We build feed axes and index tables for a large machine-tool maker, which reopens our prices every year.
We need a 1 kW AC servo motor with an absolute encoder, to run on the amplifiers already in its cabinets.

1. Output: 4.78 N m continuous at 2000 rpm, 14.4 N m peak, 3000 rpm at most, both ways.
2. Supply: the amplifiers run on 200 to 230 V three-phase mains and give 6 A continuous and 18 A peak, with 123 V at the rated point.
3. Flange: 130 square, spigot 110 h7, four 9 mm holes on a 145 mm circle. We fit M8 socket screws from the motor's side.
4. Shaft end: 24 h6 over 50 mm, with its tip 55 mm ahead of the flange face, for an 8 x 7 key, with an M8 thread in the end.
5. The shaft must bear 980 N across its tip and 490 N along it. At half of both and 2000 rpm, the bearings must last 20,000 h.
6. Our loads reach 170 kg cm² at the shaft, and the amplifier tolerates fifteen times the rotor's own inertia.
7. Encoder: 17 bits a turn over RS-485 on a 5 V supply, counting turns on the amplifier's 3.6 V battery when power is off. It must be replaceable without opening the winding space.
8. Our cable sets fit receptacles MS3102A22-23P (power) and MS3102A20-29P (encoder). Both plugs must go on from the same side, square to the shaft.
9. IP65, with oil splash at the shaft. Air up to 40 °C, and no fan.
10. Room: 160 mm behind the flange face and 125 mm above the shaft's axis, without plugs. Mass 8 kg at most.
11. Volume 20,000 a year. Price aim EUR 180 ex works, with 3% off each following year.

The designer's answer:

**What 6 A and 980 N ask for**

4.78 N m from 6 A is 0.80 N m an ampere, and 14.4 N m from 18 A is the same. Losses come on top, so I aim for 0.85.

The bearings sit 17 and 91 mm behind the flange face. With 980 N at the tip, the front one carries 980 x 146 / 74 = 1,930 N and the rear one 950 N. The shaft's nominal stress is highest at the shoulder, 50 mm from the tip: 49 N m on a section of about 1,360 mm³ gives 36 MPa. Tripled for the sharp corner, 108 MPa is under C45's 250 in rotating bending, so bearing life governs, not shaft strength.

**A short winding**

A distributed winding runs smoothly, but its overlapping end turns take length that I need for the encoder. I choose twelve teeth with one coil each and eight poles. The coils then stand only 7.5 mm out of a core 50 long, 122 outside and 81 in the bore.

Each coil has 36 turns of 0.95 wire, and four in series make a phase. With 0.82 T in the gap, 2.12 x 144 x 0.84 x 0.82 x 0.081 x 0.05 = 0.85 N m an ampere. The back-EMF at 2000 rpm is 0.85 x 209 / √3 = 103 V, under the 123 V available.

Finished slot mouths are 2.5 wide, too narrow to lay four neat layers through. Twelve loose segments would open them, but then have to be held round. I stamp each sheet as a chain instead, joined by straps 0.6 wide. The bonded stack opens out straight for winding, with mouths 13 wide, and rolls up again.

**Inertia on purpose**

170 / 15 asks for a rotor of at least 11.3 kg cm². A hollowed, quick rotor would miss that. Two sintered yokes 69 across give about 6.8, sixteen magnets 3.9, and shaft, rings and the rest about 2, so roughly 13 in all.

Cogging repeats every 15 degrees with this tooth and pole count. Two magnet rows staggered by 7.5 degrees cancel its first harmonic. One yoke serves both rows, because its keyway lies half the stagger off a pole. At 3000 rpm each 18 g magnet pulls outward with about 66 N, or 0.1 MPa; adhesive and a wound glass band hold it. The gap to the stator is 1 mm.

**One bearing fixed, one free**

The front bearing is a 6206. At half loads it sees 967 N radially and 245 N axially, plus 130 N of preload: 0.56 x 967 + 1.95 x 375 = 1,270 N. With a rating of 19.5 kN that gives 30,000 h. A 6006 has the same bore, but at 13.3 kN it would reach only about 10,000 h.

The front bearing holds the shaft both ways, between a shoulder in the bracket and a steel keeper on three M4 screws. The rear 6204 slides against a wave washer. Over the 74 mm between bearings, aluminium outgrows steel by about 0.065 mm for 80 K, which a second fixed bearing would have to take as thrust.

**A frame that still grips when hot**

A cast frame needs draft: 1 degree over 85 mm is 1.5 mm of metal to bore away. An extrusion has none, and brings its bolt holes and outside grooves with it. I saw it from 6063 and bore it in one chucking.

The bore is 0.15 under the core. At 150 °C it opens by 0.37, so the stator drops in. With both at 100 °C about 0.11 of the grip is lost and 0.04 remains, 0.02 in the widest bore; the core's tolerance must leave some. A 4 mm pin in a keyway of the core clocks the stator and backs up the fit.

Both brackets are die-cast in A380 and turned on their fits. Iron for frame and brackets would add about 2 kg and break the mass limit. Four long M5 bolts pull the housing together, while pilots, not bolts, centre it. The body is recessed at its corners for the mounting screws. The ears are 12 thick, with a groove partly round each hole; pockets in the bracket's face toward the frame thin the casting further.

**An encoder that comes off whole**

A code disc on the motor's own shaft would save two bearings and a coupling. It would also have to be centred on every motor, and again at every repair. I build a closed unit with its own spindle on two 688 bearings, calibrated before it meets the motor.

It needs a coupling that joins blind. A bellows has to be clamped from the side, so I use an Oldham coupling. At its tenons, 12.2 mm from the axis, one count is 0.0006 mm, so 0.01 mm of play would cost 17 counts. Each tenon therefore has a sprung leaf, bent by 0.07, that takes up play. At the worst tolerances 0.4 N of its 3 N is left, where full torque asks 1.7; it must bend further or be made closer. The slider is PPSU, because it runs between hot hubs.

**Leads and plugs**

The power receptacle stands on a die-cast box over a round window in the frame. Three phase leads pass a grommet there and make a loop of slack, so that the receptacle lifts clear for soldering. A green lead joins its earth pin to the frame. The encoder's receptacle stands on a tower moulded into its cover. Six wires make one turn behind the board, so that the cover can lie aside while the plug is put in.

**Keeping oil and water out**

The shaft seal has its spring side toward the machine, where the oil is. Four O-rings, all of 1.5 cord, close the bracket pilots and both sides of the encoder base. The flat gaskets are 1 mm thick and squeezed to 0.8 against metal stops, so tightening cannot crush them.

**Processes that answer the price**

At 20,000 a year dies and moulds pay. Castings, sintered yokes and hubs, stamped sheets and moulded insulators leave machining mainly for fits, holes, threads and sealing faces. Shaft and encoder spindle are turned, and the shaft's journals ground. Bearings, seals, screws, magnets and receptacles are catalogue or simple bought parts.

**Order of assembly and service**

The wound stator goes into the hot frame. Yokes, magnets and bands go on the shaft, then the front bracket with its bearing and keeper, snap ring, seal, rear bearing and coupling hub. This group slides into the stator, and the rear bracket closes it. Box and power receptacle follow.

The finished encoder goes on last with four M4 screws, its hub first turned in line with the slider. Removing it exposes only the coupling and a sealed bearing. After a change the commutation offset must be stored again.

**Check against the brief**

1. Output: to be tested. 5.1 N m in the gap at 6 A leaves 0.3 for losses. At 18 A the iron saturates and the margin over 14.4 is thin; a field calculation must settle it. 3000 rpm needs 154 V of the mains' 200, before resistance and inductance.
2. Supply: 103 V back-EMF plus 8 V of resistance is within 123 V before inductance; to be tested.
3. Flange: sizes met. The corner recesses take the 13 mm screw heads with only about 0.2 to spare, and no 16 mm washers. An extrusion can vary by more, so their 12 mm radius must shrink.
4. Shaft end: met, 24 h6 from 5 to 55 mm, keyway 8 N9, thread M8.
5. Loads: met, 108 of 250 MPa. Life: 30,000 h by fatigue at half loads; grease life when hot has yet to be worked out. With both loads at full, life falls to about 6,000 h.
6. Inertia: met, about 13 against 11.3 kg cm².
7. Encoder: 17 bits from the chosen disc. Accuracy, the RS-485 link and turn counting on the battery, by a magnet in the spindle's end, are to be tested. Controller, line driver and turn sensor aren't in the model yet, and the buyer must be asked for the protocol. Replacement met.
8. Receptacles: met, both facing up.
9. IP65: to be tested. So is heating: copper loss is 3 x 6² x 0.73 Ω = 79 W, without a fan. The encoder board may run near 90 °C, an estimate; a heat balance must confirm it, and its parts be rated for it.
10. Room: met, 145 of 160 mm behind the flange and 112.2 of 125 above the axis with the transit cap on. Mass: met, 7 of 8 kg.
11. Price: not costed; EUR 180 and the yearly 3% are still to be shown. The extruded frame, die castings, shared yoke and chain-wound core serve it.

design.py (build123d, millimetres) builds the pieces and their assembly, and ends with product, the parts list, where each made piece names the folder of its shop programs. Its other words: bodies: what moves as one, the first standing still; joins: how the copies of a body hold; joints: a tree, each at 0 in the pose drawn; cables: drawn only; order: each copy with the way it comes from, and how far; show: about six seconds of the product at work; stands: false if it is held, hung or bolted down; mounted: what a wall, door or bench holds; in_place: wound, tied or threaded where it sits; carries: the load of its use; yearly: how many are made in a year; spec: the ratings, loads, sizes and flows of such a product; drives: what moves each axis; tools: tool points with their payload; tolerances: datums, sizes and fits that matter, by piece. Part 1 of 2:

FILE: design.py
"""AC servo motor: 1 kW, 4.78 N m at 2000 rpm, 130 mm flange, twelve teeth, eight poles, 17-bit absolute encoder.

The main pieces are built on the motor's axis, Z, with z = 0 in the flange face, the shaft toward +Z and the connectors toward +Y.
"""
from functools import cache
from math import cos, radians, sin, sqrt, tan

from build123d import *


STOCK = 0.5  # left on cast faces that are machined
DRAFT, CORE_DRAFT = 1, 2
RIBS, RIB_T = 6, 2.4  # in each bracket
QUARTERS = (0, 90, 180, 270)

SQUARE, OVER_CORNERS, EAR = 130, 165, 12
SPIGOT_D, SPIGOT_H = 110 - 0.02, 3  # h7
MOUNT_PCD, MOUNT_D = 145, 9
HOLE_BREAK = 0.3  # at each hole in the mounting face
SPOT_D, SPOT_DEPTH = 14, 0.3  # behind each ear, for the head of an ISO 4762 M8
EAR_BLEND, SEAM = 2, 0.5  # where the ears meet the lobes; the broken edge of each bracket against the frame, and of the mounting face
DISH_Z = -4  # floor of the dish inside the spigot
FRONT_PILOT_END, FRONT_GROOVE_Z = -22, -19

# Frame
FRAME_FRONT, FRAME_REAR = -16, -101
RECESS_AT, RECESS_R, LOBE_R = 43, 12, 1.5
FRAME_BREAK = 0.3  # round the outline of both ends
TOP_GROOVES, FLANK_GROOVES, GROOVE_W, GROOVE_DEPTH = (24.5, 30.5, 36.5), (20.5, 26.5), 2.8, 1.5
BOLT_AT, BOLT_D, BOLT_HOLE_D = (35, 58), 5, 5.8  # ISO 273 coarse: the pilots centre the brackets, and the frame's holes are extruded
EXTRUDED_D, FRONT_REGISTER_D, REGISTER_D, PILOT_PLAY = 118.5, 122.1, 120, 0.04  # H7/g7: the pilots set the shaft square to the flange, and the rotor in its bore
SHRINK_FIT = 0.15  # the frame goes on at 150 C, and still grips the core at 100 C
STATOR_PIN, STATOR_PIN_Z, STATOR_PIN_TIP = (4, 8), -70, 56.5  # under the box: it clocks the core as that goes in, and backs up the fit
WINDOW_D, WINDOW_Z = 16, -86.5  # way of the phase leads
EARTH_X, EARTH_Z, EARTH_WASHERS = 10, -53, 0.5 + 0.8  # toothed and plain, as tightened: the M4 x 6 ends 0.7 above the core
CORD, CORD_GROOVE_W, CORD_GROOVE_DEPTH = 1.5, 2, 1.15  # all four O-rings

# Rear bracket
PLATE_REAR, PAD_Z, PLATE_EDGE_R = -105, -106, 1
REAR_PILOT_END, REAR_GROOVE_Z = -95, -98
SEAT_D, SEAT_Z, REAR_BOSS_D, REAR_LIP_D = 66, -102, 54, 36
PAD_THREAD_L, PAD_DRILL_L = 6, 7.5  # blind, since they lie outside the O-ring

# Shaft
TIP_Z, SHAFT_D, SHOULDER_Z = 55, 24 - 0.01, 5  # h6
KEYWAY_W, KEYWAY_DEPTH, KEYWAY_L, KEYWAY_Z = 8 - 0.02, 4, 36, 32  # N9, for a DIN 6885 key 8 x 7
KEYWAY_BAND = 0.018  # plus or minus, the place of each flank; the width is gauged
END_THREAD, END_THREAD_L, END_DRILL_L, CENTRE_D = 8, 20, 24, 2.5
COLLAR_D, YOKE_SEAT_D, ABUTMENT_D = 40, 36.04, 26
SEAL_TRACK_D = 30 - 0.1  # h11: the 6206 passes without touching it
CLIP_GROOVE_D, CLIP_GROOVE_W, CLIP_T = 28.6, 1.6, 1.5  # DIN 471 for a shaft of 30
JOURNAL_OVER, SEAT_PLAY = 0.01, 0.02  # k5 under both main bearings, H7 round all four
DOWEL_OVER, DOWEL_HOLE_UNDER = 0.01, 0.02  # m6 in a hole that is reamed under size, so that the warm aluminium still grips it

# Bearings and seal: bore, outside, width
FRONT_BEARING, FRONT_BEARING_Z = (30, 62, 16), -25  # 6206
REAR_BEARING, REAR_BEARING_Z = (20, 47, 14), -98  # 6204
SMALL_BEARING, SMALL_BEARING_ZS = (8, 16, 5), (-121, -127)  # 688
SEAL, SEAL_Z = (30, 45, 7), -5  # DIN 3760
WAVE_H, WAVE_T = 2, 0.46  # fitted; 3.8 free
KEEPER_D, KEEPER_BORE, KEEPER_T, KEEPER_PCD, KEEPER_ANGLES = 78, 55, 3, 70, (90, 210, 330)
BOSS_SHORT, KEEPER_THREAD_L, KEEPER_DRILL_L = 0.2, 10, 12  # the keeper bears on the outer ring; its screws go in from the inside

# Stator
CORE_FRONT, CORE_REAR, SHEET_T = -34, -84, 0.5
STATOR_D, STATOR_BORE, TEETH, FIRST_TOOTH = 122, 81, 12, 15
TOOTH_W, SHOE_AT, YOKE_AT, SLOT_MOUTH, NOTCH_D = 11.5, 42.3, 52.6, 2.5, 5
HINGE_W, HINGE_SLOT, PARTING = 0.6, (0.8, 2.6), 0.02  # the strap that links two segments, the slot that frees it, and the sheared joint
PEG_AT, PEG_D, PEG_L = 55, 2.5, 4
PAPER_T, CREEPAGE = 0.25, 2.5  # the slot paper stands out of the core by the creepage that IEC 60664-1 asks at 250 V
CAP_T, CHEEK_H, CHEEK_W = 3.5, 9, 20.4
COIL_BUILD, COIL_BEND = 4, 1  # four layers of nine turns

# Rotor
YOKE_D, YOKE_BORE, YOKE_HUB_L, CUP_D, RIM_D = 69, 36, 20, 56, 62  # the outside sets the rotor's inertia
POLES, SKEW, RIDGE_W, RIDGE_H = 8, 7.5, 1.7, 0.8
MAGNET_T, MAGNET_EDGE, MAGNET_ARC, BAND_T = 4.6, 1.7, 41.8, 0.4
RING_D, RING_T = 77, 2
ROTOR_KEY, ROTOR_KEY_L, ROTOR_KEY_DEPTH = 6, 32, 3.5  # DIN 6885 A 6 x 6

# Power connector: MS3102A22-23P on its box
POWER_Z, POWER_SEAT, POWER_TOP = -76.5, 87.5, 111
POWER_FLANGE, POWER_PITCH, POWER_SHELL_D, POWER_BARREL_D = 41, 31.8, 34.9, 31.8  # MIL-DTL-5015 shell 22: 1 3/8-18 UNEF, rear barrel 1 1/4 inch
BOX_FOOT, BOX_CROWN = (22.5, 30.5, 42.6), (21.5, 27, 41.2)  # behind and before the receptacle's axis, and across
BOX_BOW, BOX_CORNER, BOX_EDGE_R, BOX_WALL = 3, 3.5, 1, 3
BARREL_PLAY = 0.8  # in box and gaskets; the standard lets a barrel be 0.4 over
GASKET_T, GASKET_GAP = 1, 0.8
FOOT_D, STOP_D, KNURL_D, STOP_PLAY = 6.6, 5, 4.6, 0.2  # metal that the screws clamp through each gasket
INSERT_D, INSERT_L = 4, 6  # the inserts are drawn at the size of their holes, without the knurl that melts in
GROMMET_WALL, GROMMET_L = 0.8, 3.8
FLANGE_T, BARREL_L, CUP_L = 3, 8, 4
POWER_CAP, SIGNAL_CAP, CAP_H, CAP_TOP, CAP_GRIP = 40.5, 37, 15, 1.2, 0.2

# Encoder, with an MS3102A20-29P on its tower
OCTAGON, OCTAGON_FLAT = 78, 56
BASE_REAR, COVER_FLANGE_REAR, COVER_REAR = -114.5, -122, -145
COVER_D, COVER_WALL, COVER_BORE, COVER_NOTCH_D = 77.4, 2.5, 72, 8.4
TOWER, TOWER_TOP, SIGNAL_Z, SIGNAL_TOP = 38, 58, -126, 81
SIGNAL_PITCH, SIGNAL_SHELL_D, SIGNAL_BARREL_D = 29.4, 31.8, 28.6  # MIL-DTL-5015 shell 20: 1 1/4-18 UNEF, rear barrel 1 1/8 inch
ENCODER_SCREW_AT = (26, 34)
COVER_SCREW_AT, COVER_SCREW_Z, COVER_PLAY = (34, 24), -110.8, 0.4
BASE_PILOT_END, BASE_SPIGOT_END, BASE_GROOVE_Z, BASE_LIP_D, FACE_RING_D = -102.2, -120.5, -117.5, 13.5, 68
BASE_PLAY = 0.07  # of its pilot; the coupling takes up the offset
HUB_D, HUB_T, ARM_R, ARM_W, FORK_W, FORK_AT, FORK_LEAD = 15, 4, 15, 7.5, 4, 8, 0.4
MOTOR_HUB, ENCODER_HUB = (8, 13, 4), (7, 11.2, 3)  # bore, and diameter and length of the boss
HUB_GRIP, HUB_FLAT = 0.03, 0.8  # each is pressed on a stub with a flat
SLIDER_D, SLIDER_BORE, SLIDER_T, SLIDER_GAP = 29, 12, 2.2, 0.4
TENON_AT, TENON_L, TENON_H, TENON_LEAD = 12.2, 3.6, 3.6, 0.5
LEAF_T, LEAF_SLIT, LEAF_BEAD, LEAF_PRELOAD = 1.05, 1, 0.15, 0.07  # each leaf presses with 3 N; the encoder's inertia asks 1.7 at full torque
TENON_BAND, FLANK_BAND = 0.04, 0.01  # plus or minus, so that no leaf stands clear of its fork
DISC_D, DISC_BORE, DISC_T, DISC_Z, DISC_SEAT_D, TRACK_R = 46, 12, 1, -129.5, 20, 19.5
DISC_PLAY = 0.3  # room to shift the disc until its track runs true
SPINDLE_D, SPINDLE_END, SPINDLE_SHOULDER_D, TURN_MAGNET = 8 - 0.03, -131.5, 10.4, (6, 2)
BOARD_D, BOARD_T, BOARD_Z, POST_PCD, POST_ANGLES = 69, 1.6, -133, 61, (30, 150, 270)
DOWEL, DOWEL_DEPTH, DOWEL_ANGLES, DOWEL_PLAY = (3, 8), 5, (210, 330), 0.05  # they set the board, and with it the detector, to the axis
DIODE_ANGLE, DIODE_SEAT, DIODE_BOSS_END, WIRE_HOLE_R, WIRE_PITCH = 0, -122, -126, 27, 1.8
DIODE_BODY, DIODE_STEM, DIODE_LEGS, DIODE_PLAY = (7, 5), (5, 8.5), 1.5, 0.05  # the stem insulates the legs right through the base
SOCKET_Y, SLACK_Z = 24, -140.3

# What it is shipped with
LABEL, LABEL_T, LABEL_AT = (30, 26), 0.2, (-56.5, 62)
TAG_L, TAG_W, TAG_T, TAG_HEAD, TAG_CLIP, TAG_AT, TAG_ANGLE = 96, 40, 0.3, 9, 9, (-20.5, 77), -3
EYELET_D, EYE_D, WIRE_D = 14, 5, 0.5
WRAP_T, WRAP_END, RUBBER_BAND_Z = 0.2, 65, 26.5

# Worked out
HALF = SQUARE / 2
CORE_L, CORE_MID = CORE_FRONT - CORE_REAR, (CORE_FRONT + CORE_REAR) / 2
SHEETS = round(CORE_L / SHEET_T)
TOOTH_ANGLES = [FIRST_TOOTH + 360 / TEETH * k for k in range(TEETH)]
POLE_ANGLES = [SKEW / 2 + 360 / POLES * k for k in range(POLES)]
COIL_IN, COIL_OUT, COIL_CORE = SHOE_AT + PAPER_T, YOKE_AT - PAPER_T, TOOTH_W + 2 * PAPER_T
COIL_END = CORE_REAR - CAP_T - COIL_BUILD
FRAME_BORE_D, STATOR_PIN_X = STATOR_D - SHRINK_FIT, POWER_PITCH / 2
STATOR_PIN_HOLE_D, DOWEL_HOLE_D = STATOR_PIN[0] - DOWEL_HOLE_UNDER, DOWEL[0] - DOWEL_HOLE_UNDER
FRONT_SHOULDER_Z, REAR_SHOULDER_Z = FRONT_BEARING_Z + FRONT_BEARING[2], REAR_BEARING_Z + REAR_BEARING[2]
BOSS_END = FRONT_BEARING_Z + BOSS_SHORT
STUB_D, STUB_FLAT, STUB_END = MOTOR_HUB[0] + HUB_GRIP, MOTOR_HUB[0] / 2 - HUB_FLAT, REAR_BEARING_Z - MOTOR_HUB[2] - HUB_T
SPINDLE_STUB_D, SPINDLE_FLAT = ENCODER_HUB[0] + HUB_GRIP, ENCODER_HUB[0] / 2 - HUB_FLAT
SLIDER_Z = STUB_END - SLIDER_GAP - SLIDER_T / 2
BEAD_Z = SLIDER_T / 2 + TENON_H - TENON_LEAD - 0.15
SPINDLE_FRONT = SLIDER_Z - SLIDER_T / 2 - SLIDER_GAP
BASE_LIP_Z = SMALL_BEARING_ZS[0] + SMALL_BEARING[2]
BOX_H = POWER_SEAT - HALF - 2 * GASKET_GAP
SIGNAL_SEAT = TOWER_TOP + GASKET_GAP


def polar(r, angle):
    return r * cos(radians(angle)), r * sin(radians(angle))


def turned(point, angle):
    return tuple(Vector(*point).rotate(Axis.Z, angle))[:2]


def square_of(pitch):
    return [turned((pitch / 2, pitch / 2), a) for a in QUARTERS]


BOLTS = [turned(BOLT_AT, a) for a in QUARTERS]
SPARE_BORES = [(-x, y) for x, y in BOLTS]
MOUNTS = [polar(MOUNT_PCD / 2, 45 + a) for a in QUARTERS]
KEEPER_SCREWS = [polar(KEEPER_PCD / 2, a) for a in KEEPER_ANGLES]
ENCODER_SCREWS = [turned(ENCODER_SCREW_AT, a) for a in QUARTERS]
COVER_SCREWS = [turned(COVER_SCREW_AT, a) for a in QUARTERS]
POSTS, DOWELS = ([polar(POST_PCD / 2, a) for a in angles] for angles in (POST_ANGLES, DOWEL_ANGLES))
DIODE_AT, WIRE_HOLE_AT = polar(TRACK_R, DIODE_ANGLE), polar(WIRE_HOLE_R, DIODE_ANGLE)
POWER_PINS = [*(polar(9.2, 180 - 360 / 7 * (k + 0.5)) for k in range(7)), (0, 0)]  # A to G clockwise from the key, and H
SIGNAL_PINS = [*(polar(9.5, 105 + 30 * k) for k in range(12)), *(polar(4.2, 72 * k) for k in range(5))]


# Sketches that several pieces share

def rounded(points):
    """A polygon; a third number is the radius of that corner."""
    with BuildSketch() as shape:
        Polygon(*[p[:2] for p in points], align=None)
        for x, y, radius in (p for p in points if len(p) == 3):
            fillet(shape.vertices().sort_by_distance((x, y, 0))[0], radius)
    return shape.sketch


def half_section(points):
    """A section of (radius, z), to be revolved about Z."""
    return Plane.XZ * rounded(points)


def body_outline(z):
    """The square of the body with its four corner recesses, which clear the mounting bolts."""
    with BuildSketch(Plane.XY.offset(z)) as shape:
        Rectangle(SQUARE, SQUARE)
        with GridLocations(SQUARE, SQUARE, 2, 2):
            RectangleRounded(2 * (HALF - RECESS_AT), 2 * (HALF - RECESS_AT), RECESS_R, mode=Mode.SUBTRACT)
        fillet([v for v in shape.vertices() if Vector(v.X, v.Y).length > sqrt(HALF**2 + RECESS_AT**2) - 0.1], LOBE_R)
    return shape.sketch


def octagon(z):
    corners = [turned((OCTAGON / 2, side * OCTAGON_FLAT / 2), a) for a in QUARTERS for side in (-1, 1)]
    return Pos(0, 0, z) * rounded([(*corner, 2) for corner in corners])


def grooved_pilot(bore, play, root, end, groove_z):
    """The outline of a pilot from its shoulder to its chamfered end, with an O-ring groove."""
    r, floor, way = (bore - play) / 2, bore / 2 - CORD_GROOVE_DEPTH, 1 if end > root else -1
    near, far = groove_z - way * CORD_GROOVE_W / 2, groove_z + way * CORD_GROOVE_W / 2
    return [(r, root), (r, near), (floor, near), (floor, far), (r, far), (r, end - way * 0.8), (r - 0.5, end)]


# Housing

FRONT_PILOT = grooved_pilot(FRONT_REGISTER_D, PILOT_PLAY, FRAME_FRONT, FRONT_PILOT_END, FRONT_GROOVE_Z)
FRONT_SEAT_R = (FRONT_BEARING[1] + SEAT_PLAY) / 2
FRONT_BORE = [(FRONT_SEAT_R + 0.7, BOSS_END), (FRONT_SEAT_R, BOSS_END + 0.7), (FRONT_SEAT_R, FRONT_SHOULDER_Z), (27.5, FRONT_SHOULDER_Z), (27.5, SEAL_Z - 2), (21, SEAL_Z - 2)]
LOBE_POCKETS = ([(-14, 62.9, 1.05), (-40.9, 62.9, 1.2), (-40.9, 46.5, 1), (-31, 54.5, 3)], [(14, 62.9, 1.05), (30, 55, 0.8), (30, 62.9, 0.8)], [(40.9, 46.5, 1), (40.9, 56.5, 1), (33.5, 52.5, 1)])
RELIEF_R, RELIEF_W, RELIEF_ARC, RELIEF_DEPTH = 10, 4, 200, 4.5  # round each mounting hole, to thin the ear's root
SEAL_BORE = [(SEAL[1] / 2 + 0.5, SEAL_Z + SEAL[2]), (SEAL[1] / 2, SEAL_Z + SEAL[2] - 1), (SEAL[1] / 2, SEAL_Z), (21, SEAL_Z)]


def drafted_rib(side_view, crest, root):
    """A radial rib along +X, RIB_T thick at its crest."""
    with BuildPart() as rib:
        with BuildSketch(Plane.XY.offset(crest)):
            Rectangle(SQUARE, RIB_T)
        extrude(amount=root - crest, taper=-CORE_DRAFT)
        extrude(half_section(side_view), amount=RIB_T, both=True, mode=Mode.INTERSECT)
    return rib.part


def along_rib(edge):
    """All of a rib's root but the short edges across its crest."""
    return edge.length > RIB_T + 0.2 or abs(edge.start_point().Z - edge.end_point().Z) > 0.01


def ear_blends():
    """A cove along each corner recess, where it meets the back of the ear."""
    r = EAR_BLEND
    cove = [(-1, 0.5), (r, 0.5), (r, 0), (0, -r), (-1, -r)]
    with BuildPart() as blend:
        with BuildLine(Plane.XY.offset(-EAR)) as recess:
            FilletPolyline((HALF - LOBE_R, RECESS_AT), (RECESS_AT, RECESS_AT), (RECESS_AT, HALF - LOBE_R), radius=RECESS_R)
        with BuildSketch(Plane.YZ.offset(HALF - LOBE_R).shift_origin((HALF - LOBE_R, RECESS_AT, -EAR))):
            Polygon(*cove[::-1], align=None)
            with Locations((r, -r)):
                Circle(r, mode=Mode.SUBTRACT)
        sweep(path=recess.line)
    return [Rot(0, 0, a) * blend.part for a in QUARTERS]


@cache
def front_casting():
    top, bottom = SPIGOT_H + STOCK, FRONT_PILOT_END - STOCK
    rib = drafted_rib([(33, -20), (59.5, -20), (59.5, -2), (47, -2), (42, -6), (33, -6)], -18, 0)
    with BuildPart() as casting:
        with BuildSketch(Plane.XY.offset(-EAR)) as flange:
            Rectangle(SQUARE, SQUARE)
            Circle(OVER_CORNERS / 2, mode=Mode.INTERSECT)
            fillet(flange.vertices(), LOBE_R)
        extrude(amount=EAR + STOCK, taper=DRAFT)
        chamfer(casting.edges().group_by(Axis.Z)[-1], STOCK + SEAM)
        extrude(body_outline(-EAR), amount=FRAME_FRONT + EAR - STOCK, taper=DRAFT)
        chamfer(casting.edges().group_by(Axis.Z)[0], STOCK + SEAM)
        add(ear_blends())
        Cylinder(60, SQUARE, mode=Mode.SUBTRACT)
        # spigot, dish, seal boss, bearing boss and pilot
        revolve(half_section([
            (20.3, -6), (20.5, -4.5), (21.7, -4.5, 0.6), (22, 2.5), (26.3, 2.5, 0.8), (27, DISH_Z, 1.5), (41, DISH_Z, 1.5), (48, top, 1), (55.4, top), (55.6, STOCK, 0.8),
            (61.6, STOCK), (61.6, FRAME_FRONT - STOCK), (61.4, bottom), (58.3, bottom, 0.8), (57.9, -3.2, 1.5), (47.5, -3.2, 1.5), (43, DISH_Z - 4, 1.5),
            (35.5, DISH_Z - 4, 1.5), (35, BOSS_END - STOCK, 0.8), (30.6, BOSS_END - STOCK), (30.1, -9.5, 0.8), (27.1, -9.5), (27, -7.5, 0.8), (20.5, -7.5)]), Axis.Z)
        # six ribs, and three lugs for the keeper's screws
        with PolarLocations(0, RIBS):
            add(rib)
        fillet(casting.edges(Select.NEW).filter_by(along_rib), 0.8)
        with Locations(*[(x, y, BOSS_END - STOCK) for x, y in KEEPER_SCREWS]):
            Cone(3.9, 4.4, 18.5, align=(Align.CENTER, Align.CENTER, Align.MIN))
        # cored holes and pockets
        with Locations(*[(x, y, -EAR) for x, y in MOUNTS]):
            Cone(3.8, 4.2, EAR + STOCK, align=(Align.CENTER, Align.CENTER, Align.MIN), mode=Mode.SUBTRACT)
        with BuildSketch(Plane.XY.offset(STOCK)):
            with PolarLocations(MOUNT_PCD / 2, 4, 45):
                SlotArc(Edge.make_circle(RELIEF_R, start_angle=180 - RELIEF_ARC / 2, end_angle=180 + RELIEF_ARC / 2), RELIEF_W)
        extrude(amount=-RELIEF_DEPTH - STOCK, taper=CORE_DRAFT, mode=Mode.SUBTRACT)
        fillet(casting.edges(Select.LAST).group_by(Axis.Z)[0], 0.8)
        extrude([Pos(0, 0, FRAME_FRONT - STOCK) * Rot(0, 0, a) * rounded(pocket).face() for a in QUARTERS for pocket in LOBE_POCKETS], amount=9.5, taper=1.5, mode=Mode.SUBTRACT)
        fillet(casting.edges(Select.LAST).group_by(Axis.Z)[-1], 0.5)
        with Locations(*[(x, y, BOSS_END - STOCK) for x, y in KEEPER_SCREWS]):
            Cone(1.55, 1.25, 9, align=(Align.CENTER, Align.CENTER, Align.MIN), mode=Mode.SUBTRACT)
        with Locations(*[(x, y, FRAME_FRONT - STOCK) for x, y in BOLTS]):
            Cone(1.9, 1.4, 12, align=(Align.CENTER, Align.CENTER, Align.MIN), mode=Mode.SUBTRACT)
    return casting.part


def make_front_bracket():
    with BuildPart() as bracket:
        add(front_casting())
        revolve(half_section([(44, 5), (44, SPIGOT_H), (SPIGOT_D / 2 - 0.5, SPIGOT_H), (SPIGOT_D / 2, SPIGOT_H - 0.5), (SPIGOT_D / 2, 0), (90, 0), (90, 5)]), Axis.Z, mode=Mode.SUBTRACT)
        revolve(half_section([(90, FRAME_FRONT), *FRONT_PILOT, (54, FRONT_PILOT_END), (54, -30), (90, -30)]), Axis.Z, mode=Mode.SUBTRACT)
        revolve(half_section([(0, -30), (45, -30), (45, BOSS_END), *FRONT_BORE, *SEAL_BORE[::-1], (30, SEAL_Z + SEAL[2]), (30, 5), (0, 5)]), Axis.Z, mode=Mode.SUBTRACT)
        with Locations(*MOUNTS):
            CounterSinkHole(MOUNT_D / 2, MOUNT_D / 2 + HOLE_BREAK, counter_sink_angle=90)
        with BuildSketch(Plane.XY.offset(SPOT_DEPTH - EAR)):
            with Locations(*MOUNTS):
                Circle(SPOT_D / 2)
        extrude(amount=-EAR, mode=Mode.SUBTRACT)
        with Locations(*BOLTS):
            CounterSinkHole(BOLT_D / 2, BOLT_D / 2 + HOLE_BREAK, counter_sink_angle=90)  # M5
        with Locations(*[Pos(x, y, BOSS_END) * Rot(180, 0, 0) for x, y in KEEPER_SCREWS]):
            CounterBoreHole(3.3 / 2, 4 / 2, KEEPER_THREAD_L, KEEPER_DRILL_L)  # M4
    return bracket.part


FRAME_BORE = [(FRONT_REGISTER_D / 2 + 0.6, FRAME_FRONT), (FRONT_REGISTER_D / 2, FRAME_FRONT - 1), (FRONT_REGISTER_D / 2, CORE_FRONT + 2), (FRAME_BORE_D / 2, CORE_FRONT + 1),
              (FRAME_BORE_D / 2, CORE_REAR + 2), (FRAME_BORE_D / 2 + 0.3, CORE_REAR + 2), (FRAME_BORE_D / 2 + 0.3, CORE_REAR),
              (REGISTER_D / 2, CORE_REAR), (REGISTER_D / 2, FRAME_REAR + 1), (REGISTER_D / 2 + 0.6, FRAME_REAR)]
BOX_SCREWS = [(x, POWER_Z + z) for x, z in square_of(POWER_PITCH)]


def frame_section():
    with BuildSketch() as section:
        add(body_outline(0))
        for groove in TOP_GROOVES:
            with GridLocations(2 * groove, SQUARE, 2, 2):
                RectangleRounded(GROOVE_W, 2 * GROOVE_DEPTH, 0.5, mode=Mode.SUBTRACT)
        for groove in FLANK_GROOVES:
            with GridLocations(SQUARE, 2 * groove, 2, 2):
                RectangleRounded(2 * GROOVE_DEPTH, GROOVE_W, 0.5, mode=Mode.SUBTRACT)
        with Locations(*BOLTS, *SPARE_BORES):
            Circle(BOLT_HOLE_D / 2, mode=Mode.SUBTRACT)
        Circle(EXTRUDED_D / 2, mode=Mode.SUBTRACT)
    return section.sketch


def make_frame():
    with BuildPart() as frame:
        extrude(Pos(0, 0, FRAME_REAR) * frame_section(), amount=FRAME_FRONT - FRAME_REAR)
        chamfer([edge for end in frame.faces().filter_by(Axis.Z) for edge in end.outer_wire().edges()], FRAME_BREAK)
        revolve(half_section([(0, FRAME_FRONT), *FRAME_BORE, (0, FRAME_REAR)]), Axis.Z, mode=Mode.SUBTRACT)
        with BuildSketch(Plane.XZ.offset(-HALF)):
            with Locations((0, WINDOW_Z)):
                Circle(WINDOW_D / 2)
            with Locations(*BOX_SCREWS):
                Circle(3 / 2)  # M3
            with Locations((EARTH_X, EARTH_Z)):
                Circle(4 / 2)  # M4
            with Locations((STATOR_PIN_X, STATOR_PIN_Z)):
                Circle(STATOR_PIN_HOLE_D / 2)  # H7
        extrude(amount=12, mode=Mode.SUBTRACT)
    return frame.part


REAR_PILOT = grooved_pilot(REGISTER_D, PILOT_PLAY, FRAME_REAR, REAR_PILOT_END, REAR_GROOVE_Z)
REAR_POCKET_R = (REAR_BEARING[1] + SEAT_PLAY) / 2  # the outer ring slides
REAR_BORE = [(REAR_POCKET_R + 0.7, REAR_SHOULDER_Z), (REAR_POCKET_R, REAR_SHOULDER_Z - 1), (REAR_POCKET_R, REAR_BEARING_Z - WAVE_H), (REAR_LIP_D / 2, REAR_BEARING_Z - WAVE_H)]
ENCODER_SEAT = [(SEAT_D / 2 + 0.3, PAD_Z), (SEAT_D / 2, PAD_Z + 0.3), (SEAT_D / 2, SEAT_Z), (REAR_LIP_D / 2, SEAT_Z)]
REAR_PARTING = FRAME_REAR - SEAM


@cache
def rear_casting():
    face, top, floor = FRAME_REAR + STOCK, REAR_PILOT_END + STOCK, REAR_BEARING_Z - WAVE_H + STOCK
    rib = drafted_rib([(26, -96), (57, -96), (57, -101.5), (26, -101.5)], -96.4, -103)
    with BuildPart() as casting:
        extrude(body_outline(face), amount=PLATE_REAR - face, taper=CORE_DRAFT)
        fillet(casting.edges().group_by(Axis.Z)[0], PLATE_EDGE_R)
        chamfer(casting.edges().group_by(Axis.Z)[-1], STOCK + SEAM)
        extrude(octagon(PLATE_REAR), amount=PAD_Z - PLATE_REAR - STOCK, taper=3 * CORE_DRAFT)
        Cylinder(34, 2 * SQUARE, mode=Mode.SUBTRACT)
        # bearing boss, pilot, ribs and screw bosses
        revolve(half_section([
            (17.4, floor - 1.5), (17.6, floor), (22.6, floor, 0.8), (23.1, REAR_SHOULDER_Z + STOCK), (REAR_BOSS_D / 2, REAR_SHOULDER_Z + STOCK, 0.8), (27.5, -98.8, 1.5), (36.5, -98.8, 1.5), (39, face),
            (38.5, PLATE_REAR), (34.5, PAD_Z - STOCK), (32.7, PAD_Z - STOCK), (32.4, SEAT_Z - STOCK, 0.8), (17.6, SEAT_Z - STOCK)]), Axis.Z)
        revolve(half_section([(53, face - 1), (53, face), (55.6, face, 1), (56, top, 0.8), (60.4, top), (60.6, face, 0.8), (62.5, face), (62.5, face - 1)]), Axis.Z)
        with PolarLocations(0, RIBS):
            add(rib)
        fillet(casting.edges(Select.NEW).filter_by(along_rib), 0.8)
        with Locations(*[(x, y, face - 1.5) for x, y in ENCODER_SCREWS]):
            Cone(4.6, 4.2, 5.4, align=(Align.CENTER, Align.CENTER, Align.MIN))
    return casting.part


def make_rear_bracket():
    with BuildPart() as bracket:
        add(rear_casting())
        revolve(half_section([(90, FRAME_REAR), *REAR_PILOT, (54, REAR_PILOT_END), (54, -80), (90, -80)]), Axis.Z, mode=Mode.SUBTRACT)
        revolve(half_section([(0, -80), (30, -80), (30, REAR_SHOULDER_Z), *REAR_BORE, *ENCODER_SEAT[::-1], (52, PAD_Z), (52, -110), (0, -110)]), Axis.Z, mode=Mode.SUBTRACT)
        with Locations(*BOLTS):
            Hole(BOLT_HOLE_D / 2)
        with Locations(*[Pos(x, y, PAD_Z) * Rot(180, 0, 0) for x, y in ENCODER_SCREWS]):
            CounterBoreHole(3.3 / 2, 4 / 2, PAD_THREAD_L, PAD_DRILL_L)  # M4
    return bracket.part


def make_bearing_keeper():
    with BuildPart() as keeper:
        with BuildSketch():
            Circle(KEEPER_D / 2)
            Circle(KEEPER_BORE / 2, mode=Mode.SUBTRACT)
            with Locations(*KEEPER_SCREWS):
                Circle(4.3 / 2, mode=Mode.SUBTRACT)
        extrude(amount=KEEPER_T)
    return keeper.part


# Stator: X runs along a tooth

def slot_outline(reach=3):
    """The slot that lies about +X, with its mouth run on into the bore."""
    half = 180 / TEETH
    tip = SHOE_AT * tan(radians(half)) - SLOT_MOUTH / 2 / cos(radians(half))
    side = [(*turned((u, -v), half), 0.4) for u, v in ((SHOE_AT, tip), (SHOE_AT, TOOTH_W / 2), (YOKE_AT, TOOTH_W / 2))]
    side.insert(0, (STATOR_BORE / 2 - reach, SLOT_MOUTH / 2))
    return [*side, (YOKE_AT / cos(radians(half)), 0, 2), *[(p[0], -p[1], *p[2:]) for p in side[::-1]]]


JOINT_ANGLES = [a - 180 / TEETH for a in TOOTH_ANGLES]
OPEN_JOINT, KEYED_TOOTH = 270, 75
HINGE_ANGLES = [a for a in JOINT_ANGLES if a != OPEN_JOINT]
HINGE_AT = STATOR_D / 2 - HINGE_W - HINGE_SLOT[0] / 2
NOTCHES = [polar(STATOR_D / 2, a) for a in TOOTH_ANGLES if a != KEYED_TOOTH] + [polar(STATOR_D / 2 + 1, OPEN_JOINT)]
PEGS = [polar(PEG_AT, a) for a in TOOTH_ANGLES]
KEYWAY_SIDES = [STATOR_PIN_X + side * (STATOR_PIN[0] + 0.1) / 2 for side in (-1, 1)]
STATOR_KEYWAY = [(KEYWAY_SIDES[0], STATOR_PIN_TIP - 0.3, 0.3), (KEYWAY_SIDES[1], STATOR_PIN_TIP - 0.3, 0.3), (KEYWAY_SIDES[1], STATOR_D / 2), (KEYWAY_SIDES[0], STATOR_D / 2)]


def make_lamination():
    """A chain of twelve segments, stamped closed. The stack is opened out straight at its eleven hinges, wound, and rolled up again; the frame shrinks its joints shut.
    The winder holds it by the notches; the keyway takes the frame's pin."""
    slot = rounded(slot_outline())
    with BuildPart() as lamination:
        with BuildSketch():
            Circle(STATOR_D / 2)
            Circle(STATOR_BORE / 2, mode=Mode.SUBTRACT)
            with PolarLocations(0, TEETH):
                add(slot, mode=Mode.SUBTRACT)
            with Locations(*NOTCHES):
                Circle(NOTCH_D / 2, mode=Mode.SUBTRACT)
            add(rounded(STATOR_KEYWAY), mode=Mode.SUBTRACT)
            with Locations(*PEGS):
                Circle(PEG_D / 2, mode=Mode.SUBTRACT)
            with Locations(*[Rot(0, 0, a) * Pos(HINGE_AT, 0) for a in HINGE_ANGLES]):
                SlotOverall(*HINGE_SLOT[::-1], rotation=90, mode=Mode.SUBTRACT)
            with PolarLocations(HINGE_AT, TEETH):
                Rectangle(HINGE_AT - YOKE_AT, PARTING, align=(Align.MAX, Align.CENTER), mode=Mode.SUBTRACT)
        extrude(amount=SHEET_T)
    return lamination.part


def insulator(posts):
    """A cap and two cheeks on the tooth's end, pegged into the core."""
    with BuildPart() as bobbin:
        for inner, outer in ((STATOR_BORE / 2 + 0.4, SHOE_AT), (YOKE_AT, YOKE_AT + 2.4)):
            with BuildSketch():
                with Locations(((inner + outer) / 2, 0)):
                    Rectangle(outer - inner, CHEEK_W)
            extrude(amount=CHEEK_H, taper=DRAFT)
        fillet(bobbin.edges().group_by(Axis.Z)[-1].filter_by(Axis.X), 4)
        with BuildSketch(Plane.YZ.offset(SHOE_AT - 0.5)):
            lean = CAP_T * tan(radians(DRAFT))
            add(rounded([(-TOOTH_W / 2, 0), (TOOTH_W / 2, 0), (TOOTH_W / 2 - lean, CAP_T, COIL_BEND), (lean - TOOTH_W / 2, CAP_T, COIL_BEND)]))
        extrude(amount=YOKE_AT - SHOE_AT + 1)
        with BuildSketch():
            with Locations((PEG_AT, 0)):
                Rectangle(2 * PEG_D, 3 * PEG_D)
        extrude(amount=2, taper=DRAFT)
        with Locations((PEG_AT, 0, 0)):
            Cone(PEG_D / 2 - 0.1, PEG_D / 2 - 0.03, PEG_L, align=(Align.CENTER, Align.CENTER, Align.MAX))
        chamfer(bobbin.edges().group_by(Axis.Z)[0], 0.3)
        for y, height in posts:
            with BuildSketch(Plane.XY.offset(CHEEK_H - 1)):
                with Locations((YOKE_AT + 1.2, y)):
                    Rectangle(1.9, 2.4)
            extrude(amount=height + 1, taper=DRAFT)
    return bobbin.part


def make_front_insulator():
    return insulator([])


def make_rear_insulator():
    return insulator([(-2.5, 4), (2.5, 2.5)])  # posts to lace the links to


def make_slot_paper():
    """It lines shoe, tooth and yoke, and is folded shut over the wound coil; the two flaps are drawn as one wall."""
    with BuildPart() as paper:
        with BuildSketch():
            with Locations(((SHOE_AT + YOKE_AT) / 2, (COIL_CORE + COIL_BUILD) / 2)):
                RectangleRounded(YOKE_AT - SHOE_AT, COIL_BUILD + 2 * PAPER_T, 0.4)
                Rectangle(COIL_OUT - COIL_IN, COIL_BUILD, mode=Mode.SUBTRACT)
        extrude(amount=CORE_L / 2 + CREEPAGE, both=True)
    return paper.part


def make_coil():
    """36 turns of 0.95 wire, drawn as one body."""
    length = CORE_L + 2 * CAP_T
    with BuildPart() as coil:
        with BuildSketch(Plane.YZ.offset(COIL_IN)):
            RectangleRounded(COIL_CORE + 2 * COIL_BUILD, length + 2 * COIL_BUILD, COIL_BEND + COIL_BUILD)
            RectangleRounded(COIL_CORE, length, COIL_BEND, mode=Mode.SUBTRACT)
        extrude(amount=COIL_OUT - COIL_IN)
    return coil.part


def make_star_splice():
    with BuildPart() as splice:
        Box(6, 6, 3.6, align=(Align.CENTER, Align.CENTER, Align.MIN))
        fillet(splice.edges().filter_by(Axis.Y), 1)
    return splice.part


# Rotor

FRONT_JOURNAL_D, REAR_JOURNAL_D = FRONT_BEARING[0] + JOURNAL_OVER, REAR_BEARING[0] + JOURNAL_OVER
SHAFT_STEPS = [(SHAFT_D, SHOULDER_Z), (FRONT_JOURNAL_D, FRONT_BEARING_Z), (COLLAR_D, CORE_MID + YOKE_HUB_L), (YOKE_SEAT_D, CORE_MID - YOKE_HUB_L - 1),
               (ABUTMENT_D, REAR_SHOULDER_Z), (REAR_JOURNAL_D, REAR_BEARING_Z), (STUB_D, STUB_END)]  # each diameter and where it ends
GROUND = (SHAFT_D, FRONT_JOURNAL_D, YOKE_SEAT_D, REAR_JOURNAL_D, STUB_D)


def shaft_outline(stock=0):
    """From the tip to the stub, with a lead-in at every step. stock: left on the diameters that are ground."""
    points, start, collar = [], TIP_Z, 2
    for k, (d, end) in enumerate(SHAFT_STEPS):
        over = stock if d in GROUND else 0
        r, low, lead = d / 2 + over, d / 2 - min(0.5, d / 30), 2 * (min(0.5, d / 30) + over)
        points += [(low, start), (r, start - lead)] if k <= collar else [(r, start)]
        points += [(r, end + lead), (low, end)] if k >= collar else [(r, end)]
        start = end
    return points


def make_shaft():
    with BuildPart() as shaft:
        revolve(half_section([(0, TIP_Z), *shaft_outline(), (CENTRE_D / 2, STUB_END), (0, STUB_END + CENTRE_D / 2 / tan(radians(30)))]), Axis.Z)
        with BuildSketch(Plane.XY.offset(FRONT_SHOULDER_Z)):
            Circle(COLLAR_D / 2)
            Circle(CLIP_GROOVE_D / 2, mode=Mode.SUBTRACT)
        extrude(amount=CLIP_GROOVE_W, mode=Mode.SUBTRACT)
        with BuildSketch(Plane.XY.offset(FRONT_SHOULDER_Z)):
            Circle(COLLAR_D / 2)
            Circle(SEAL_TRACK_D / 2, mode=Mode.SUBTRACT)
        extrude(amount=SHOULDER_Z - FRONT_SHOULDER_Z, mode=Mode.SUBTRACT)
        # M8 with its drilled end and countersink
        revolve(half_section([(0, TIP_Z), (4.6, TIP_Z), (END_THREAD / 2, TIP_Z - 0.6), (END_THREAD / 2, TIP_Z - END_THREAD_L), (3.4, TIP_Z - END_THREAD_L),
                              (3.4, TIP_Z - END_DRILL_L), (0, TIP_Z - END_DRILL_L - 2)]), Axis.Z, mode=Mode.SUBTRACT)
        for floor, z, length, width in ((SHAFT_D / 2 - KEYWAY_DEPTH, KEYWAY_Z, KEYWAY_L, KEYWAY_W), (YOKE_BORE / 2 - ROTOR_KEY_DEPTH, CORE_MID, ROTOR_KEY_L, ROTOR_KEY)):
            with BuildSketch(Plane.XZ.offset(floor)):
                with Locations((0, z)):
                    SlotOverall(length, width, rotation=90)
            extrude(amount=10, mode=Mode.SUBTRACT)
        with Locations((0, -STUB_FLAT, REAR_BEARING_Z)):
            Box(STUB_D, STUB_D, 10, align=(Align.CENTER, Align.MAX, Align.MAX), mode=Mode.SUBTRACT)
    return shaft.part


def yoke_outline():
    with BuildSketch() as shape:
        Circle(YOKE_D / 2)
        with PolarLocations(YOKE_D / 2, POLES, POLE_ANGLES[0] + 180 / POLES):
            Rectangle(2 * RIDGE_H, RIDGE_W)
    return shape.sketch


def yoke_bore(d):
    with BuildSketch() as shape:
        Circle(d / 2)
        with Locations((0, -YOKE_BORE / 2)):
            RectangleRounded(ROTOR_KEY + 0.05, 2 * (ROTOR_KEY - ROTOR_KEY_DEPTH + 0.3), 0.25)
    return shape.sketch


def pressed_yoke(bore):
    """Its keyway lies half the skew off a pole, so that two of them back to back stagger the magnets."""
    with BuildPart() as yoke:
        extrude(yoke_outline(), amount=CORE_L / 2)
        Cylinder(RIM_D / 2, CORE_L / 2 + RING_T, align=(Align.CENTER, Align.CENTER, Align.MIN))
        with Locations((0, 0, YOKE_HUB_L)):
            Cylinder(CUP_D / 2, CORE_L, align=(Align.CENTER, Align.CENTER, Align.MIN), mode=Mode.SUBTRACT)
        extrude(yoke_bore(bore), amount=YOKE_HUB_L, mode=Mode.SUBTRACT)
        for face, way in ((0, 1), (YOKE_HUB_L, -1)):  # lead-ins, each with a land for its punch
            revolve(half_section([(0, face), (YOKE_BORE / 2 + 0.8, face), (YOKE_BORE / 2 + 0.1, face + way * 0.7), (0, face + way * 0.7)]), Axis.Z, mode=Mode.SUBTRACT)
    return yoke.part


def make_rotor_yoke():
    return pressed_yoke(YOKE_BORE)


CROWN = YOKE_D / 2 + MAGNET_T
MAGNET_CORNER = polar(YOKE_D / 2 + MAGNET_EDGE, MAGNET_ARC / 2)
CROWN_R = (MAGNET_CORNER[1] ** 2 + (CROWN - MAGNET_CORNER[0]) ** 2) / (2 * (CROWN - MAGNET_CORNER[0]))


def make_magnet():
    """A crowned arc, for a field that is nearly a sine."""
    (x, y), (root_x, root_y) = MAGNET_CORNER, polar(YOKE_D / 2, MAGNET_ARC / 2)
    with BuildPart() as magnet:
        with BuildSketch():
            with BuildLine():
                ThreePointArc((root_x, -root_y), (YOKE_D / 2, 0), (root_x, root_y))
                Line((root_x, root_y), (x, y))
                ThreePointArc((x, y), (CROWN, 0), (x, -y))
                Line((x, -y), (root_x, -root_y))
            make_face()
        extrude(amount=CORE_L / 2)
    return magnet.part


def make_magnet_band():
    """Yarn wound tight: it lies on the crowns and spans the valleys."""
    def hull(over):
        corner = CROWN - CROWN_R + (CROWN_R + over) / cos(radians(180 / POLES))
        return rounded([(*polar(corner, a), CROWN_R + over) for a in POLE_ANGLES])
    with BuildPart() as band:
        extrude(hull(BAND_T), amount=CORE_L / 2)
        extrude(hull(0), amount=CORE_L / 2, mode=Mode.SUBTRACT)
    return band.part


def ring(bore, outside, thickness):
    with BuildPart() as plain:
        with BuildSketch():
            Circle(outside / 2)
            Circle(bore / 2, mode=Mode.SUBTRACT)
        extrude(amount=thickness)
    return plain.part


RING_BORE = RIM_D + 0.1


def make_balance_ring():
    return ring(RING_BORE, RING_D, RING_T)


def make_rotor_key():
    with BuildPart() as key:
        with BuildSketch(Plane.XZ):
            SlotOverall(ROTOR_KEY_L, ROTOR_KEY, rotation=90)
        extrude(amount=ROTOR_KEY)
    return key.part


# Power connector: Z points away from the motor, X toward the shaft

def box_outline(z, behind, before, across, inset=0):
    """A rectangle with round corners and a bowed front."""
    behind, before, y = behind - inset, before - inset, across / 2 - inset
    with BuildSketch(Plane.XY.offset(z)) as shape:
        with BuildLine():
            Polyline((before, y), (-behind, y), (-behind, -y), (before, -y))
            ThreePointArc((before, -y), (before + BOX_BOW, 0), (before, y))
        make_face()
        fillet(shape.vertices(), BOX_CORNER if not inset else 1.5)
    return shape.sketch


def box_columns(reach):
    """Columns round the four screws, tied to the walls."""
    with BuildSketch() as shape:
        for x, y in square_of(POWER_PITCH):
            out_x, out_y = (-6 if x < 0 else 0), (6 if y > 0 else -6)
            with Locations((x + out_x, y + out_y)):
                RectangleRounded(2 * (reach + abs(out_x)), 2 * (reach + abs(out_y)), reach - 0.3)
    return shape.sketch


def make_connector_box():
    columns = box_columns(3.6)
    with BuildPart() as room:
        loft([box_outline(0, *BOX_FOOT, BOX_WALL), box_outline(BOX_H - BOX_WALL, *BOX_CROWN, BOX_WALL)], ruled=True)
        extrude(columns, amount=BOX_H, taper=-1.5, mode=Mode.SUBTRACT)
        fillet(room.edges().filter_by(lambda edge: abs(edge.center().Z - BOX_H / 2) < BOX_H / 4 and edge.center().Y**2 > 16**2 and -13 < edge.center().X < 21), 1)
        fillet(room.edges().group_by(Axis.Z)[-1], 0.8)
    with BuildPart() as box:
        loft([box_outline(0, *BOX_FOOT), box_outline(BOX_H, *BOX_CROWN)], ruled=True)
        fillet(box.edges().group_by(Axis.Z)[-1], BOX_EDGE_R)
        add(room.part, mode=Mode.SUBTRACT)
        with Locations((0, 0, BOX_H - BOX_WALL)):
            Cone((POWER_BARREL_D + BARREL_PLAY) / 2, (POWER_BARREL_D + BARREL_PLAY) / 2 + 0.3, BOX_WALL, align=(Align.CENTER, Align.CENTER, Align.MIN), mode=Mode.SUBTRACT)
        for z, d, way in ((0, FOOT_D, -1), (BOX_H, STOP_D, 1)):  # left bare, like the frame under them, so that they earth the box and the receptacle's plated flange
            with BuildSketch(Plane.XY.offset(z)):
                with Locations(*square_of(POWER_PITCH)):
                    Circle(d / 2)
            extrude(amount=way * GASKET_GAP, taper=CORE_DRAFT)
        with Locations(*[(x, y, -GASKET_GAP) for x, y in square_of(POWER_PITCH)]):
            Cone(2.3, 1.65, BOX_H + 2 * GASKET_GAP, align=(Align.CENTER, Align.CENTER, Align.MIN), mode=Mode.SUBTRACT)
    return box.part


def make_box_gasket():
    columns = box_columns(5.2)
    with BuildPart() as gasket:
        with BuildSketch():
            add(box_outline(0, *BOX_FOOT))
            add(box_outline(0, *BOX_FOOT, 3.2) - columns, mode=Mode.SUBTRACT)
            with Locations(*square_of(POWER_PITCH)):
                Circle((FOOT_D + STOP_PLAY) / 2, mode=Mode.SUBTRACT)
        extrude(amount=GASKET_T)
    return gasket.part


def receptacle_flange(side, pitch, hole_d=3.2, bore=0):
    with BuildSketch() as shape:
        RectangleRounded(side, side, 4)
        with Locations(*square_of(pitch)):
            Circle(hole_d / 2, mode=Mode.SUBTRACT)
        if bore:
            Circle(bore / 2, mode=Mode.SUBTRACT)
    return shape.sketch


def receptacle(side, pitch, shell_d, barrel_d, height, pins, pin_d):
    """MIL-DTL-5015 box receptacle: square flange, shell with a key, pins, and solder cups behind. Its UNEF thread is drawn plain."""
    r, floor = shell_d / 2, height - 15
    with BuildPart() as shell:
        extrude(receptacle_flange(side, pitch), amount=FLANGE_T)
        revolve(half_section([(0, -BARREL_L), (barrel_d / 2 - 0.6, -BARREL_L), (barrel_d / 2, 0.6 - BARREL_L), (barrel_d / 2, FLANGE_T), (r - 0.7, FLANGE_T), (r - 0.7, FLANGE_T + 2.5), (r, FLANGE_T + 3.2),
                              (r, height - 0.8), (r - 0.8, height), (r - 2.8, height), (r - 2.8, floor), (0, floor)]), Axis.Z)
        with Locations((3 - r, 0, floor)):
            Box(2.4, 2, 13, align=(Align.CENTER, Align.CENTER, Align.MIN))
        with BuildSketch(Plane.XY.offset(floor)):
            with Locations(*pins):
                Circle(pin_d / 2)
        extrude(amount=11)
        with BuildSketch(Plane.XY.offset(-BARREL_L)):
            with Locations(*pins):
                Circle(pin_d / 2 + 0.5)
        extrude(amount=-CUP_L)
    return shell.part


def make_power_receptacle():
    return receptacle(POWER_FLANGE, POWER_PITCH, POWER_SHELL_D, POWER_BARREL_D, POWER_TOP - POWER_SEAT, POWER_PINS, 2.4)


def make_encoder_receptacle():
    return receptacle(TOWER, SIGNAL_PITCH, SIGNAL_SHELL_D, SIGNAL_BARREL_D, SIGNAL_TOP - SIGNAL_SEAT, SIGNAL_PINS, 1.6)


def flange_gasket(side, pitch, stop_d, barrel_d):
    with BuildPart() as gasket:
        extrude(receptacle_flange(side, pitch, stop_d + STOP_PLAY, barrel_d + BARREL_PLAY), amount=GASKET_T)
    return gasket.part


def make_power_gasket():
    return flange_gasket(POWER_FLANGE, POWER_PITCH, STOP_D, POWER_BARREL_D)


def make_encoder_gasket():
    return flange_gasket(TOWER, SIGNAL_PITCH, KNURL_D, SIGNAL_BARREL_D)


def make_lead_grommet():
    r, bore = WINDOW_D / 2, WINDOW_D / 2 - GROMMET_WALL
    with BuildPart() as grommet:
        revolve(half_section([(bore, GROMMET_WALL, 0.5), (r + 1, GROMMET_WALL, 0.3), (r + 1, 0), (r + 0.15, 0), (r + 0.15, 0.8 - GROMMET_L), (r - 0.2, -GROMMET_L), (bore, -GROMMET_L)]), Axis.Z)
    return grommet.part


def dust_cap(brim_d, shell_d):
    """Its top 7.5 mm grip the shell's thread; z = 0 rests on the shell."""
    r, low = shell_d / 2, CAP_TOP - CAP_H
    with BuildPart() as cap:
        revolve(half_section([(0, CAP_TOP), (brim_d / 2 - 0.03, CAP_TOP, 0.4), (brim_d / 2, 0), (r + 1.2, 0, 0.5), (r + 1.05, low), (r + 0.2, low), (r - CAP_GRIP + 0.05, -3), (r - CAP_GRIP, 0), (0, 0)]), Axis.Z)
    return cap.part


def make_power_cap():
    return dust_cap(POWER_CAP, POWER_SHELL_D)


def make_encoder_cap():
    return dust_cap(SIGNAL_CAP, SIGNAL_SHELL_D)


LUG_T = 0.8


def make_earth_lug():
    with BuildPart() as lug:
        with BuildSketch():
            Circle(4)
            Rectangle(7, 4, align=(Align.MAX, Align.CENTER))
            Circle(4.3 / 2, mode=Mode.SUBTRACT)
        extrude(amount=LUG_T)
        with Locations((-9, 0, 2)):
            Cylinder(2, 6, rotation=(0, 90, 0))
    return lug.part


# Encoder

BASE_SPIGOT = grooved_pilot(COVER_BORE, COVER_PLAY, BASE_REAR, BASE_SPIGOT_END, BASE_GROOVE_Z)

BASE_PILOT = [(SEAT_D / 2 - BASE_PLAY / 2, PAD_Z), (SEAT_D / 2 - BASE_PLAY / 2, BASE_PILOT_END - 0.5), (SEAT_D / 2 - 0.5, BASE_PILOT_END)]
BASE_SEAT_R = (SMALL_BEARING[1] + SEAT_PLAY) / 2
BASE_BORE = [(BASE_SEAT_R + 0.4, SMALL_BEARING_ZS[1]), (BASE_SEAT_R, SMALL_BEARING_ZS[1] + 0.4), (BASE_SEAT_R, BASE_LIP_Z), (BASE_LIP_D / 2, BASE_LIP_Z), (BASE_LIP_D / 2, BASE_LIP_Z + 2)]
POST_THREAD_L, POST_DRILL_L = 8, 10


@cache
def base_casting():
    face, web, end = PAD_Z + STOCK, BASE_LIP_Z + 2, SMALL_BEARING_ZS[1]
    with BuildPart() as casting:
        extrude(octagon(face), amount=BASE_REAR - face - STOCK, taper=DRAFT)
        Cylinder(32, 2 * SQUARE, mode=Mode.SUBTRACT)
        # pilot, web, bearing hub, spigot, posts and the diode's boss
        revolve(half_section([
            (6.2, web - 1), (6.3, web), (29.8, web, 1), (30.4, BASE_PILOT_END + STOCK, 0.5), (33.3, BASE_PILOT_END + STOCK), (33.5, face, 0.8), (36.5, face), (36.5, BASE_REAR - STOCK), (36.3, BASE_SPIGOT_END - STOCK),
            (32.7, BASE_SPIGOT_END - STOCK, 0.5), (32.4, web - 3, 1), (11.6, web - 3, 1), (11.2, end, 0.8), (7.7, end), (7.4, BASE_LIP_Z - STOCK, 0.6), (6.3, BASE_LIP_Z - STOCK)]), Axis.Z)
        with Locations(*[(x, y, BOARD_Z - STOCK) for x, y in POSTS + DOWELS]):
            Cone(3.1, 3.6, web - 1 - BOARD_Z + STOCK, align=(Align.CENTER, Align.CENTER, Align.MIN))
        fillet(casting.edges(Select.NEW), 0.6)
        with Locations((*DIODE_AT, DIODE_BOSS_END)):
            Cone(4.9, 5.3, web - 1 - DIODE_BOSS_END, align=(Align.CENTER, Align.CENTER, Align.MIN))
        fillet(casting.edges(Select.NEW), 0.8)
        with Locations((*DIODE_AT, DIODE_BOSS_END)):
            Cone(2.4, 2, web - 2 - DIODE_BOSS_END, align=(Align.CENTER, Align.CENTER, Align.MIN), mode=Mode.SUBTRACT)
    return casting.part


def make_encoder_base():
    with BuildPart() as base:
        add(base_casting())
        revolve(half_section([(60, PAD_Z), *BASE_PILOT, (28, BASE_PILOT_END), (28, -100), (60, -100)]), Axis.Z, mode=Mode.SUBTRACT)
        revolve(half_section([(60, BASE_REAR), *BASE_SPIGOT, (34.3, BASE_SPIGOT_END), (34.3, BOARD_Z), (20, BOARD_Z), (20, -140), (60, -140)]), Axis.Z, mode=Mode.SUBTRACT)
        revolve(half_section([(0, SMALL_BEARING_ZS[1]), *BASE_BORE, (0, BASE_BORE[-1][1])]), Axis.Z, mode=Mode.SUBTRACT)
        with Locations(*[(x, y, PAD_Z) for x, y in ENCODER_SCREWS]):
            Hole(4.5 / 2)
        with Locations(*[(x, y, PAD_Z) for x, y in COVER_SCREWS]):
            CounterBoreHole(3.2 / 2, 6 / 2, PAD_Z - COVER_SCREW_Z, 10)
        with Locations(*[Pos(x, y, BOARD_Z) * Rot(180, 0, 0) for x, y in POSTS]):
            CounterBoreHole(2.5 / 2, 3 / 2, POST_THREAD_L, POST_DRILL_L)  # M3
        with Locations(Pos(*DIODE_AT, DIODE_BOSS_END) * Rot(180, 0, 0)):
            CounterBoreHole(DIODE_STEM[0] / 2, DIODE_BODY[0] / 2, DIODE_SEAT - DIODE_BOSS_END, 14)
        with Locations(*[Pos(x, y, BOARD_Z) * Rot(180, 0, 0) for x, y in DOWELS]):
            CounterBoreHole(DOWEL[0] / 2 - 0.1, DOWEL_HOLE_D / 2, DOWEL_DEPTH + 1, DOWEL_DEPTH + 1.6)  # H7
        with BuildSketch(Plane.XY.offset(PAD_Z)):
            Circle(FACE_RING_D / 2 + CORD_GROOVE_W)
            Circle(FACE_RING_D / 2, mode=Mode.SUBTRACT)
        extrude(amount=-CORD_GROOVE_DEPTH, mode=Mode.SUBTRACT)
        with Locations((*WIRE_HOLE_AT, PAD_Z)):
            Hole(4 / 2)
    return base.part


TOWER_FRONT, TOWER_FOOT, TOWER_FLOOR, PASSAGE_Z = SIGNAL_Z + TOWER / 2, OCTAGON / 2 + 0.3, OCTAGON / 2 + 2.8, -121
SHUT_OFF = 4  # lean of the face under the tower's overhang, and of the step in the mould's parting that runs on from it
TOWER_LIP = TOWER_FOOT + (TOWER_FRONT - BASE_REAR) * tan(radians(SHUT_OFF))
TOWER_PLANE = Plane((0, TOWER_TOP, SIGNAL_Z), x_dir=(0, 0, 1), z_dir=(0, 1, 0))


def cover_room():
    """The inside of the cup: a short true seat for the O-ring, then draft."""
    r = COVER_BORE / 2
    with BuildPart() as room:
        revolve(half_section([(0, BASE_REAR), (r + 0.6, BASE_REAR), (r, BASE_REAR - 1), (r, BASE_REAR - 4), (r - 0.3, COVER_REAR + COVER_WALL, 1), (0, COVER_REAR + COVER_WALL)]), Axis.Z)
    return room.part


def tower_room():
    """The inside of the tower, open to the cup behind the O-ring, and the holes of its four inserts."""
    inside = TOWER - 2 * COVER_WALL
    with BuildPart() as room:
        with BuildSketch(TOWER_PLANE) as mouth:
            Rectangle(inside, inside)
            with GridLocations(inside, inside, 2, 2):
                RectangleRounded(11.4, 11.4, 3.6, mode=Mode.SUBTRACT)
        extrude(amount=-28, taper=0.7)
        with BuildSketch(Plane.YZ):
            Polygon((0, BASE_REAR - 2.8), (TOWER_FLOOR, BASE_REAR - 2.4), (TOWER_FLOOR, TOWER_FRONT), (0, TOWER_FRONT), align=None)
        extrude(amount=TOWER, both=True, mode=Mode.SUBTRACT)
        with Locations((0, 0, PASSAGE_Z)):
            Cylinder(COVER_D / 2, TOWER, align=(Align.CENTER, Align.CENTER, Align.MIN), mode=Mode.SUBTRACT)
        with BuildSketch(TOWER_PLANE):
            with Locations(*square_of(SIGNAL_PITCH)):
                Circle(INSERT_D / 2)
        extrude(amount=GASKET_GAP - INSERT_L)
        for x, y in square_of(SIGNAL_PITCH):
            with BuildSketch(TOWER_PLANE.offset(GASKET_GAP - INSERT_L)):
                with Locations((x, y)):
                    Circle(1.85)
            extrude(amount=-10 if x > 0 else -16.5, taper=0.6)
    return room.part


@cache
def cover_skin():
    lean = tan(radians(0.6))
    with BuildPart() as skin:
        with BuildSketch(Plane.XY.offset(BASE_REAR)):
            add(octagon(0))
            for a in QUARTERS:
                with Locations(Rot(0, 0, a) * Pos(*ENCODER_SCREW_AT) * Rot(0, 0, 70) * Pos(5, 0)):
                    SlotCenterToCenter(10, COVER_NOTCH_D, mode=Mode.SUBTRACT)
        extrude(amount=COVER_FLANGE_REAR - BASE_REAR, taper=DRAFT)
        revolve(half_section([(0, BASE_REAR), (COVER_D / 2, BASE_REAR), (COVER_D / 2 - 0.35, COVER_REAR, 0.8), (0, COVER_REAR)]), Axis.Z)
        with BuildSketch(Plane.XZ.offset(-TOWER_TOP)):
            add(rounded([(TOWER / 2 + TOWER * lean, TOWER_FRONT), (-TOWER / 2 - TOWER * lean, TOWER_FRONT), (-TOWER / 2, COVER_REAR), (TOWER / 2, COVER_REAR)]))
        extrude(amount=TOWER_TOP - 30)
        with BuildSketch(Plane.YZ):  # the tower's front overhangs the base
            Polygon((0, BASE_REAR), (TOWER_FOOT, BASE_REAR), (TOWER_LIP, TOWER_FRONT), (0, TOWER_FRONT), align=None)
        extrude(amount=TOWER, both=True, mode=Mode.SUBTRACT)
    return skin.part


def flange_holes():
    with BuildPart() as holes:
        with BuildSketch(Plane.XY.offset(BASE_REAR)):
            with Locations(*COVER_SCREWS):
                Circle(2.4 / 2)
        extrude(amount=-6.4, taper=0.6)
        with BuildSketch(Plane.XY.offset(BASE_REAR)):  # pockets that keep the flange's walls even
            with Locations(*[turned(at, a) for at in ((32, 28.6), (35.6, 19), (35.6, -18.5)) for a in QUARTERS]):
                Circle(1.4)
        extrude(amount=-5, taper=0.6)
    return holes.part


def make_encoder_cover():
    with BuildPart() as cover:
        add(cover_skin())
        add([cover_room(), tower_room(), flange_holes()], mode=Mode.SUBTRACT)
    return cover.part


DISC_PILOT_R = (DISC_BORE - DISC_PLAY) / 2
SPINDLE = [(SPINDLE_STUB_D / 2 - 0.3, SPINDLE_FRONT), (SPINDLE_STUB_D / 2, SPINDLE_FRONT - 0.5), (SPINDLE_STUB_D / 2, BASE_LIP_Z - 0.2), (SPINDLE_D / 2, BASE_LIP_Z - 0.7), (SPINDLE_D / 2, SMALL_BEARING_ZS[1]),
           (SPINDLE_SHOULDER_D / 2, SMALL_BEARING_ZS[1]), (SPINDLE_SHOULDER_D / 2, DISC_Z + 1.5), (DISC_SEAT_D / 2, DISC_Z + 1.5), (DISC_SEAT_D / 2, DISC_Z),
           (DISC_PILOT_R, DISC_Z), (DISC_PILOT_R, SPINDLE_END + 0.3), (DISC_PILOT_R - 0.3, SPINDLE_END)]
MAGNET_POCKET_D = TURN_MAGNET[0] + 0.1
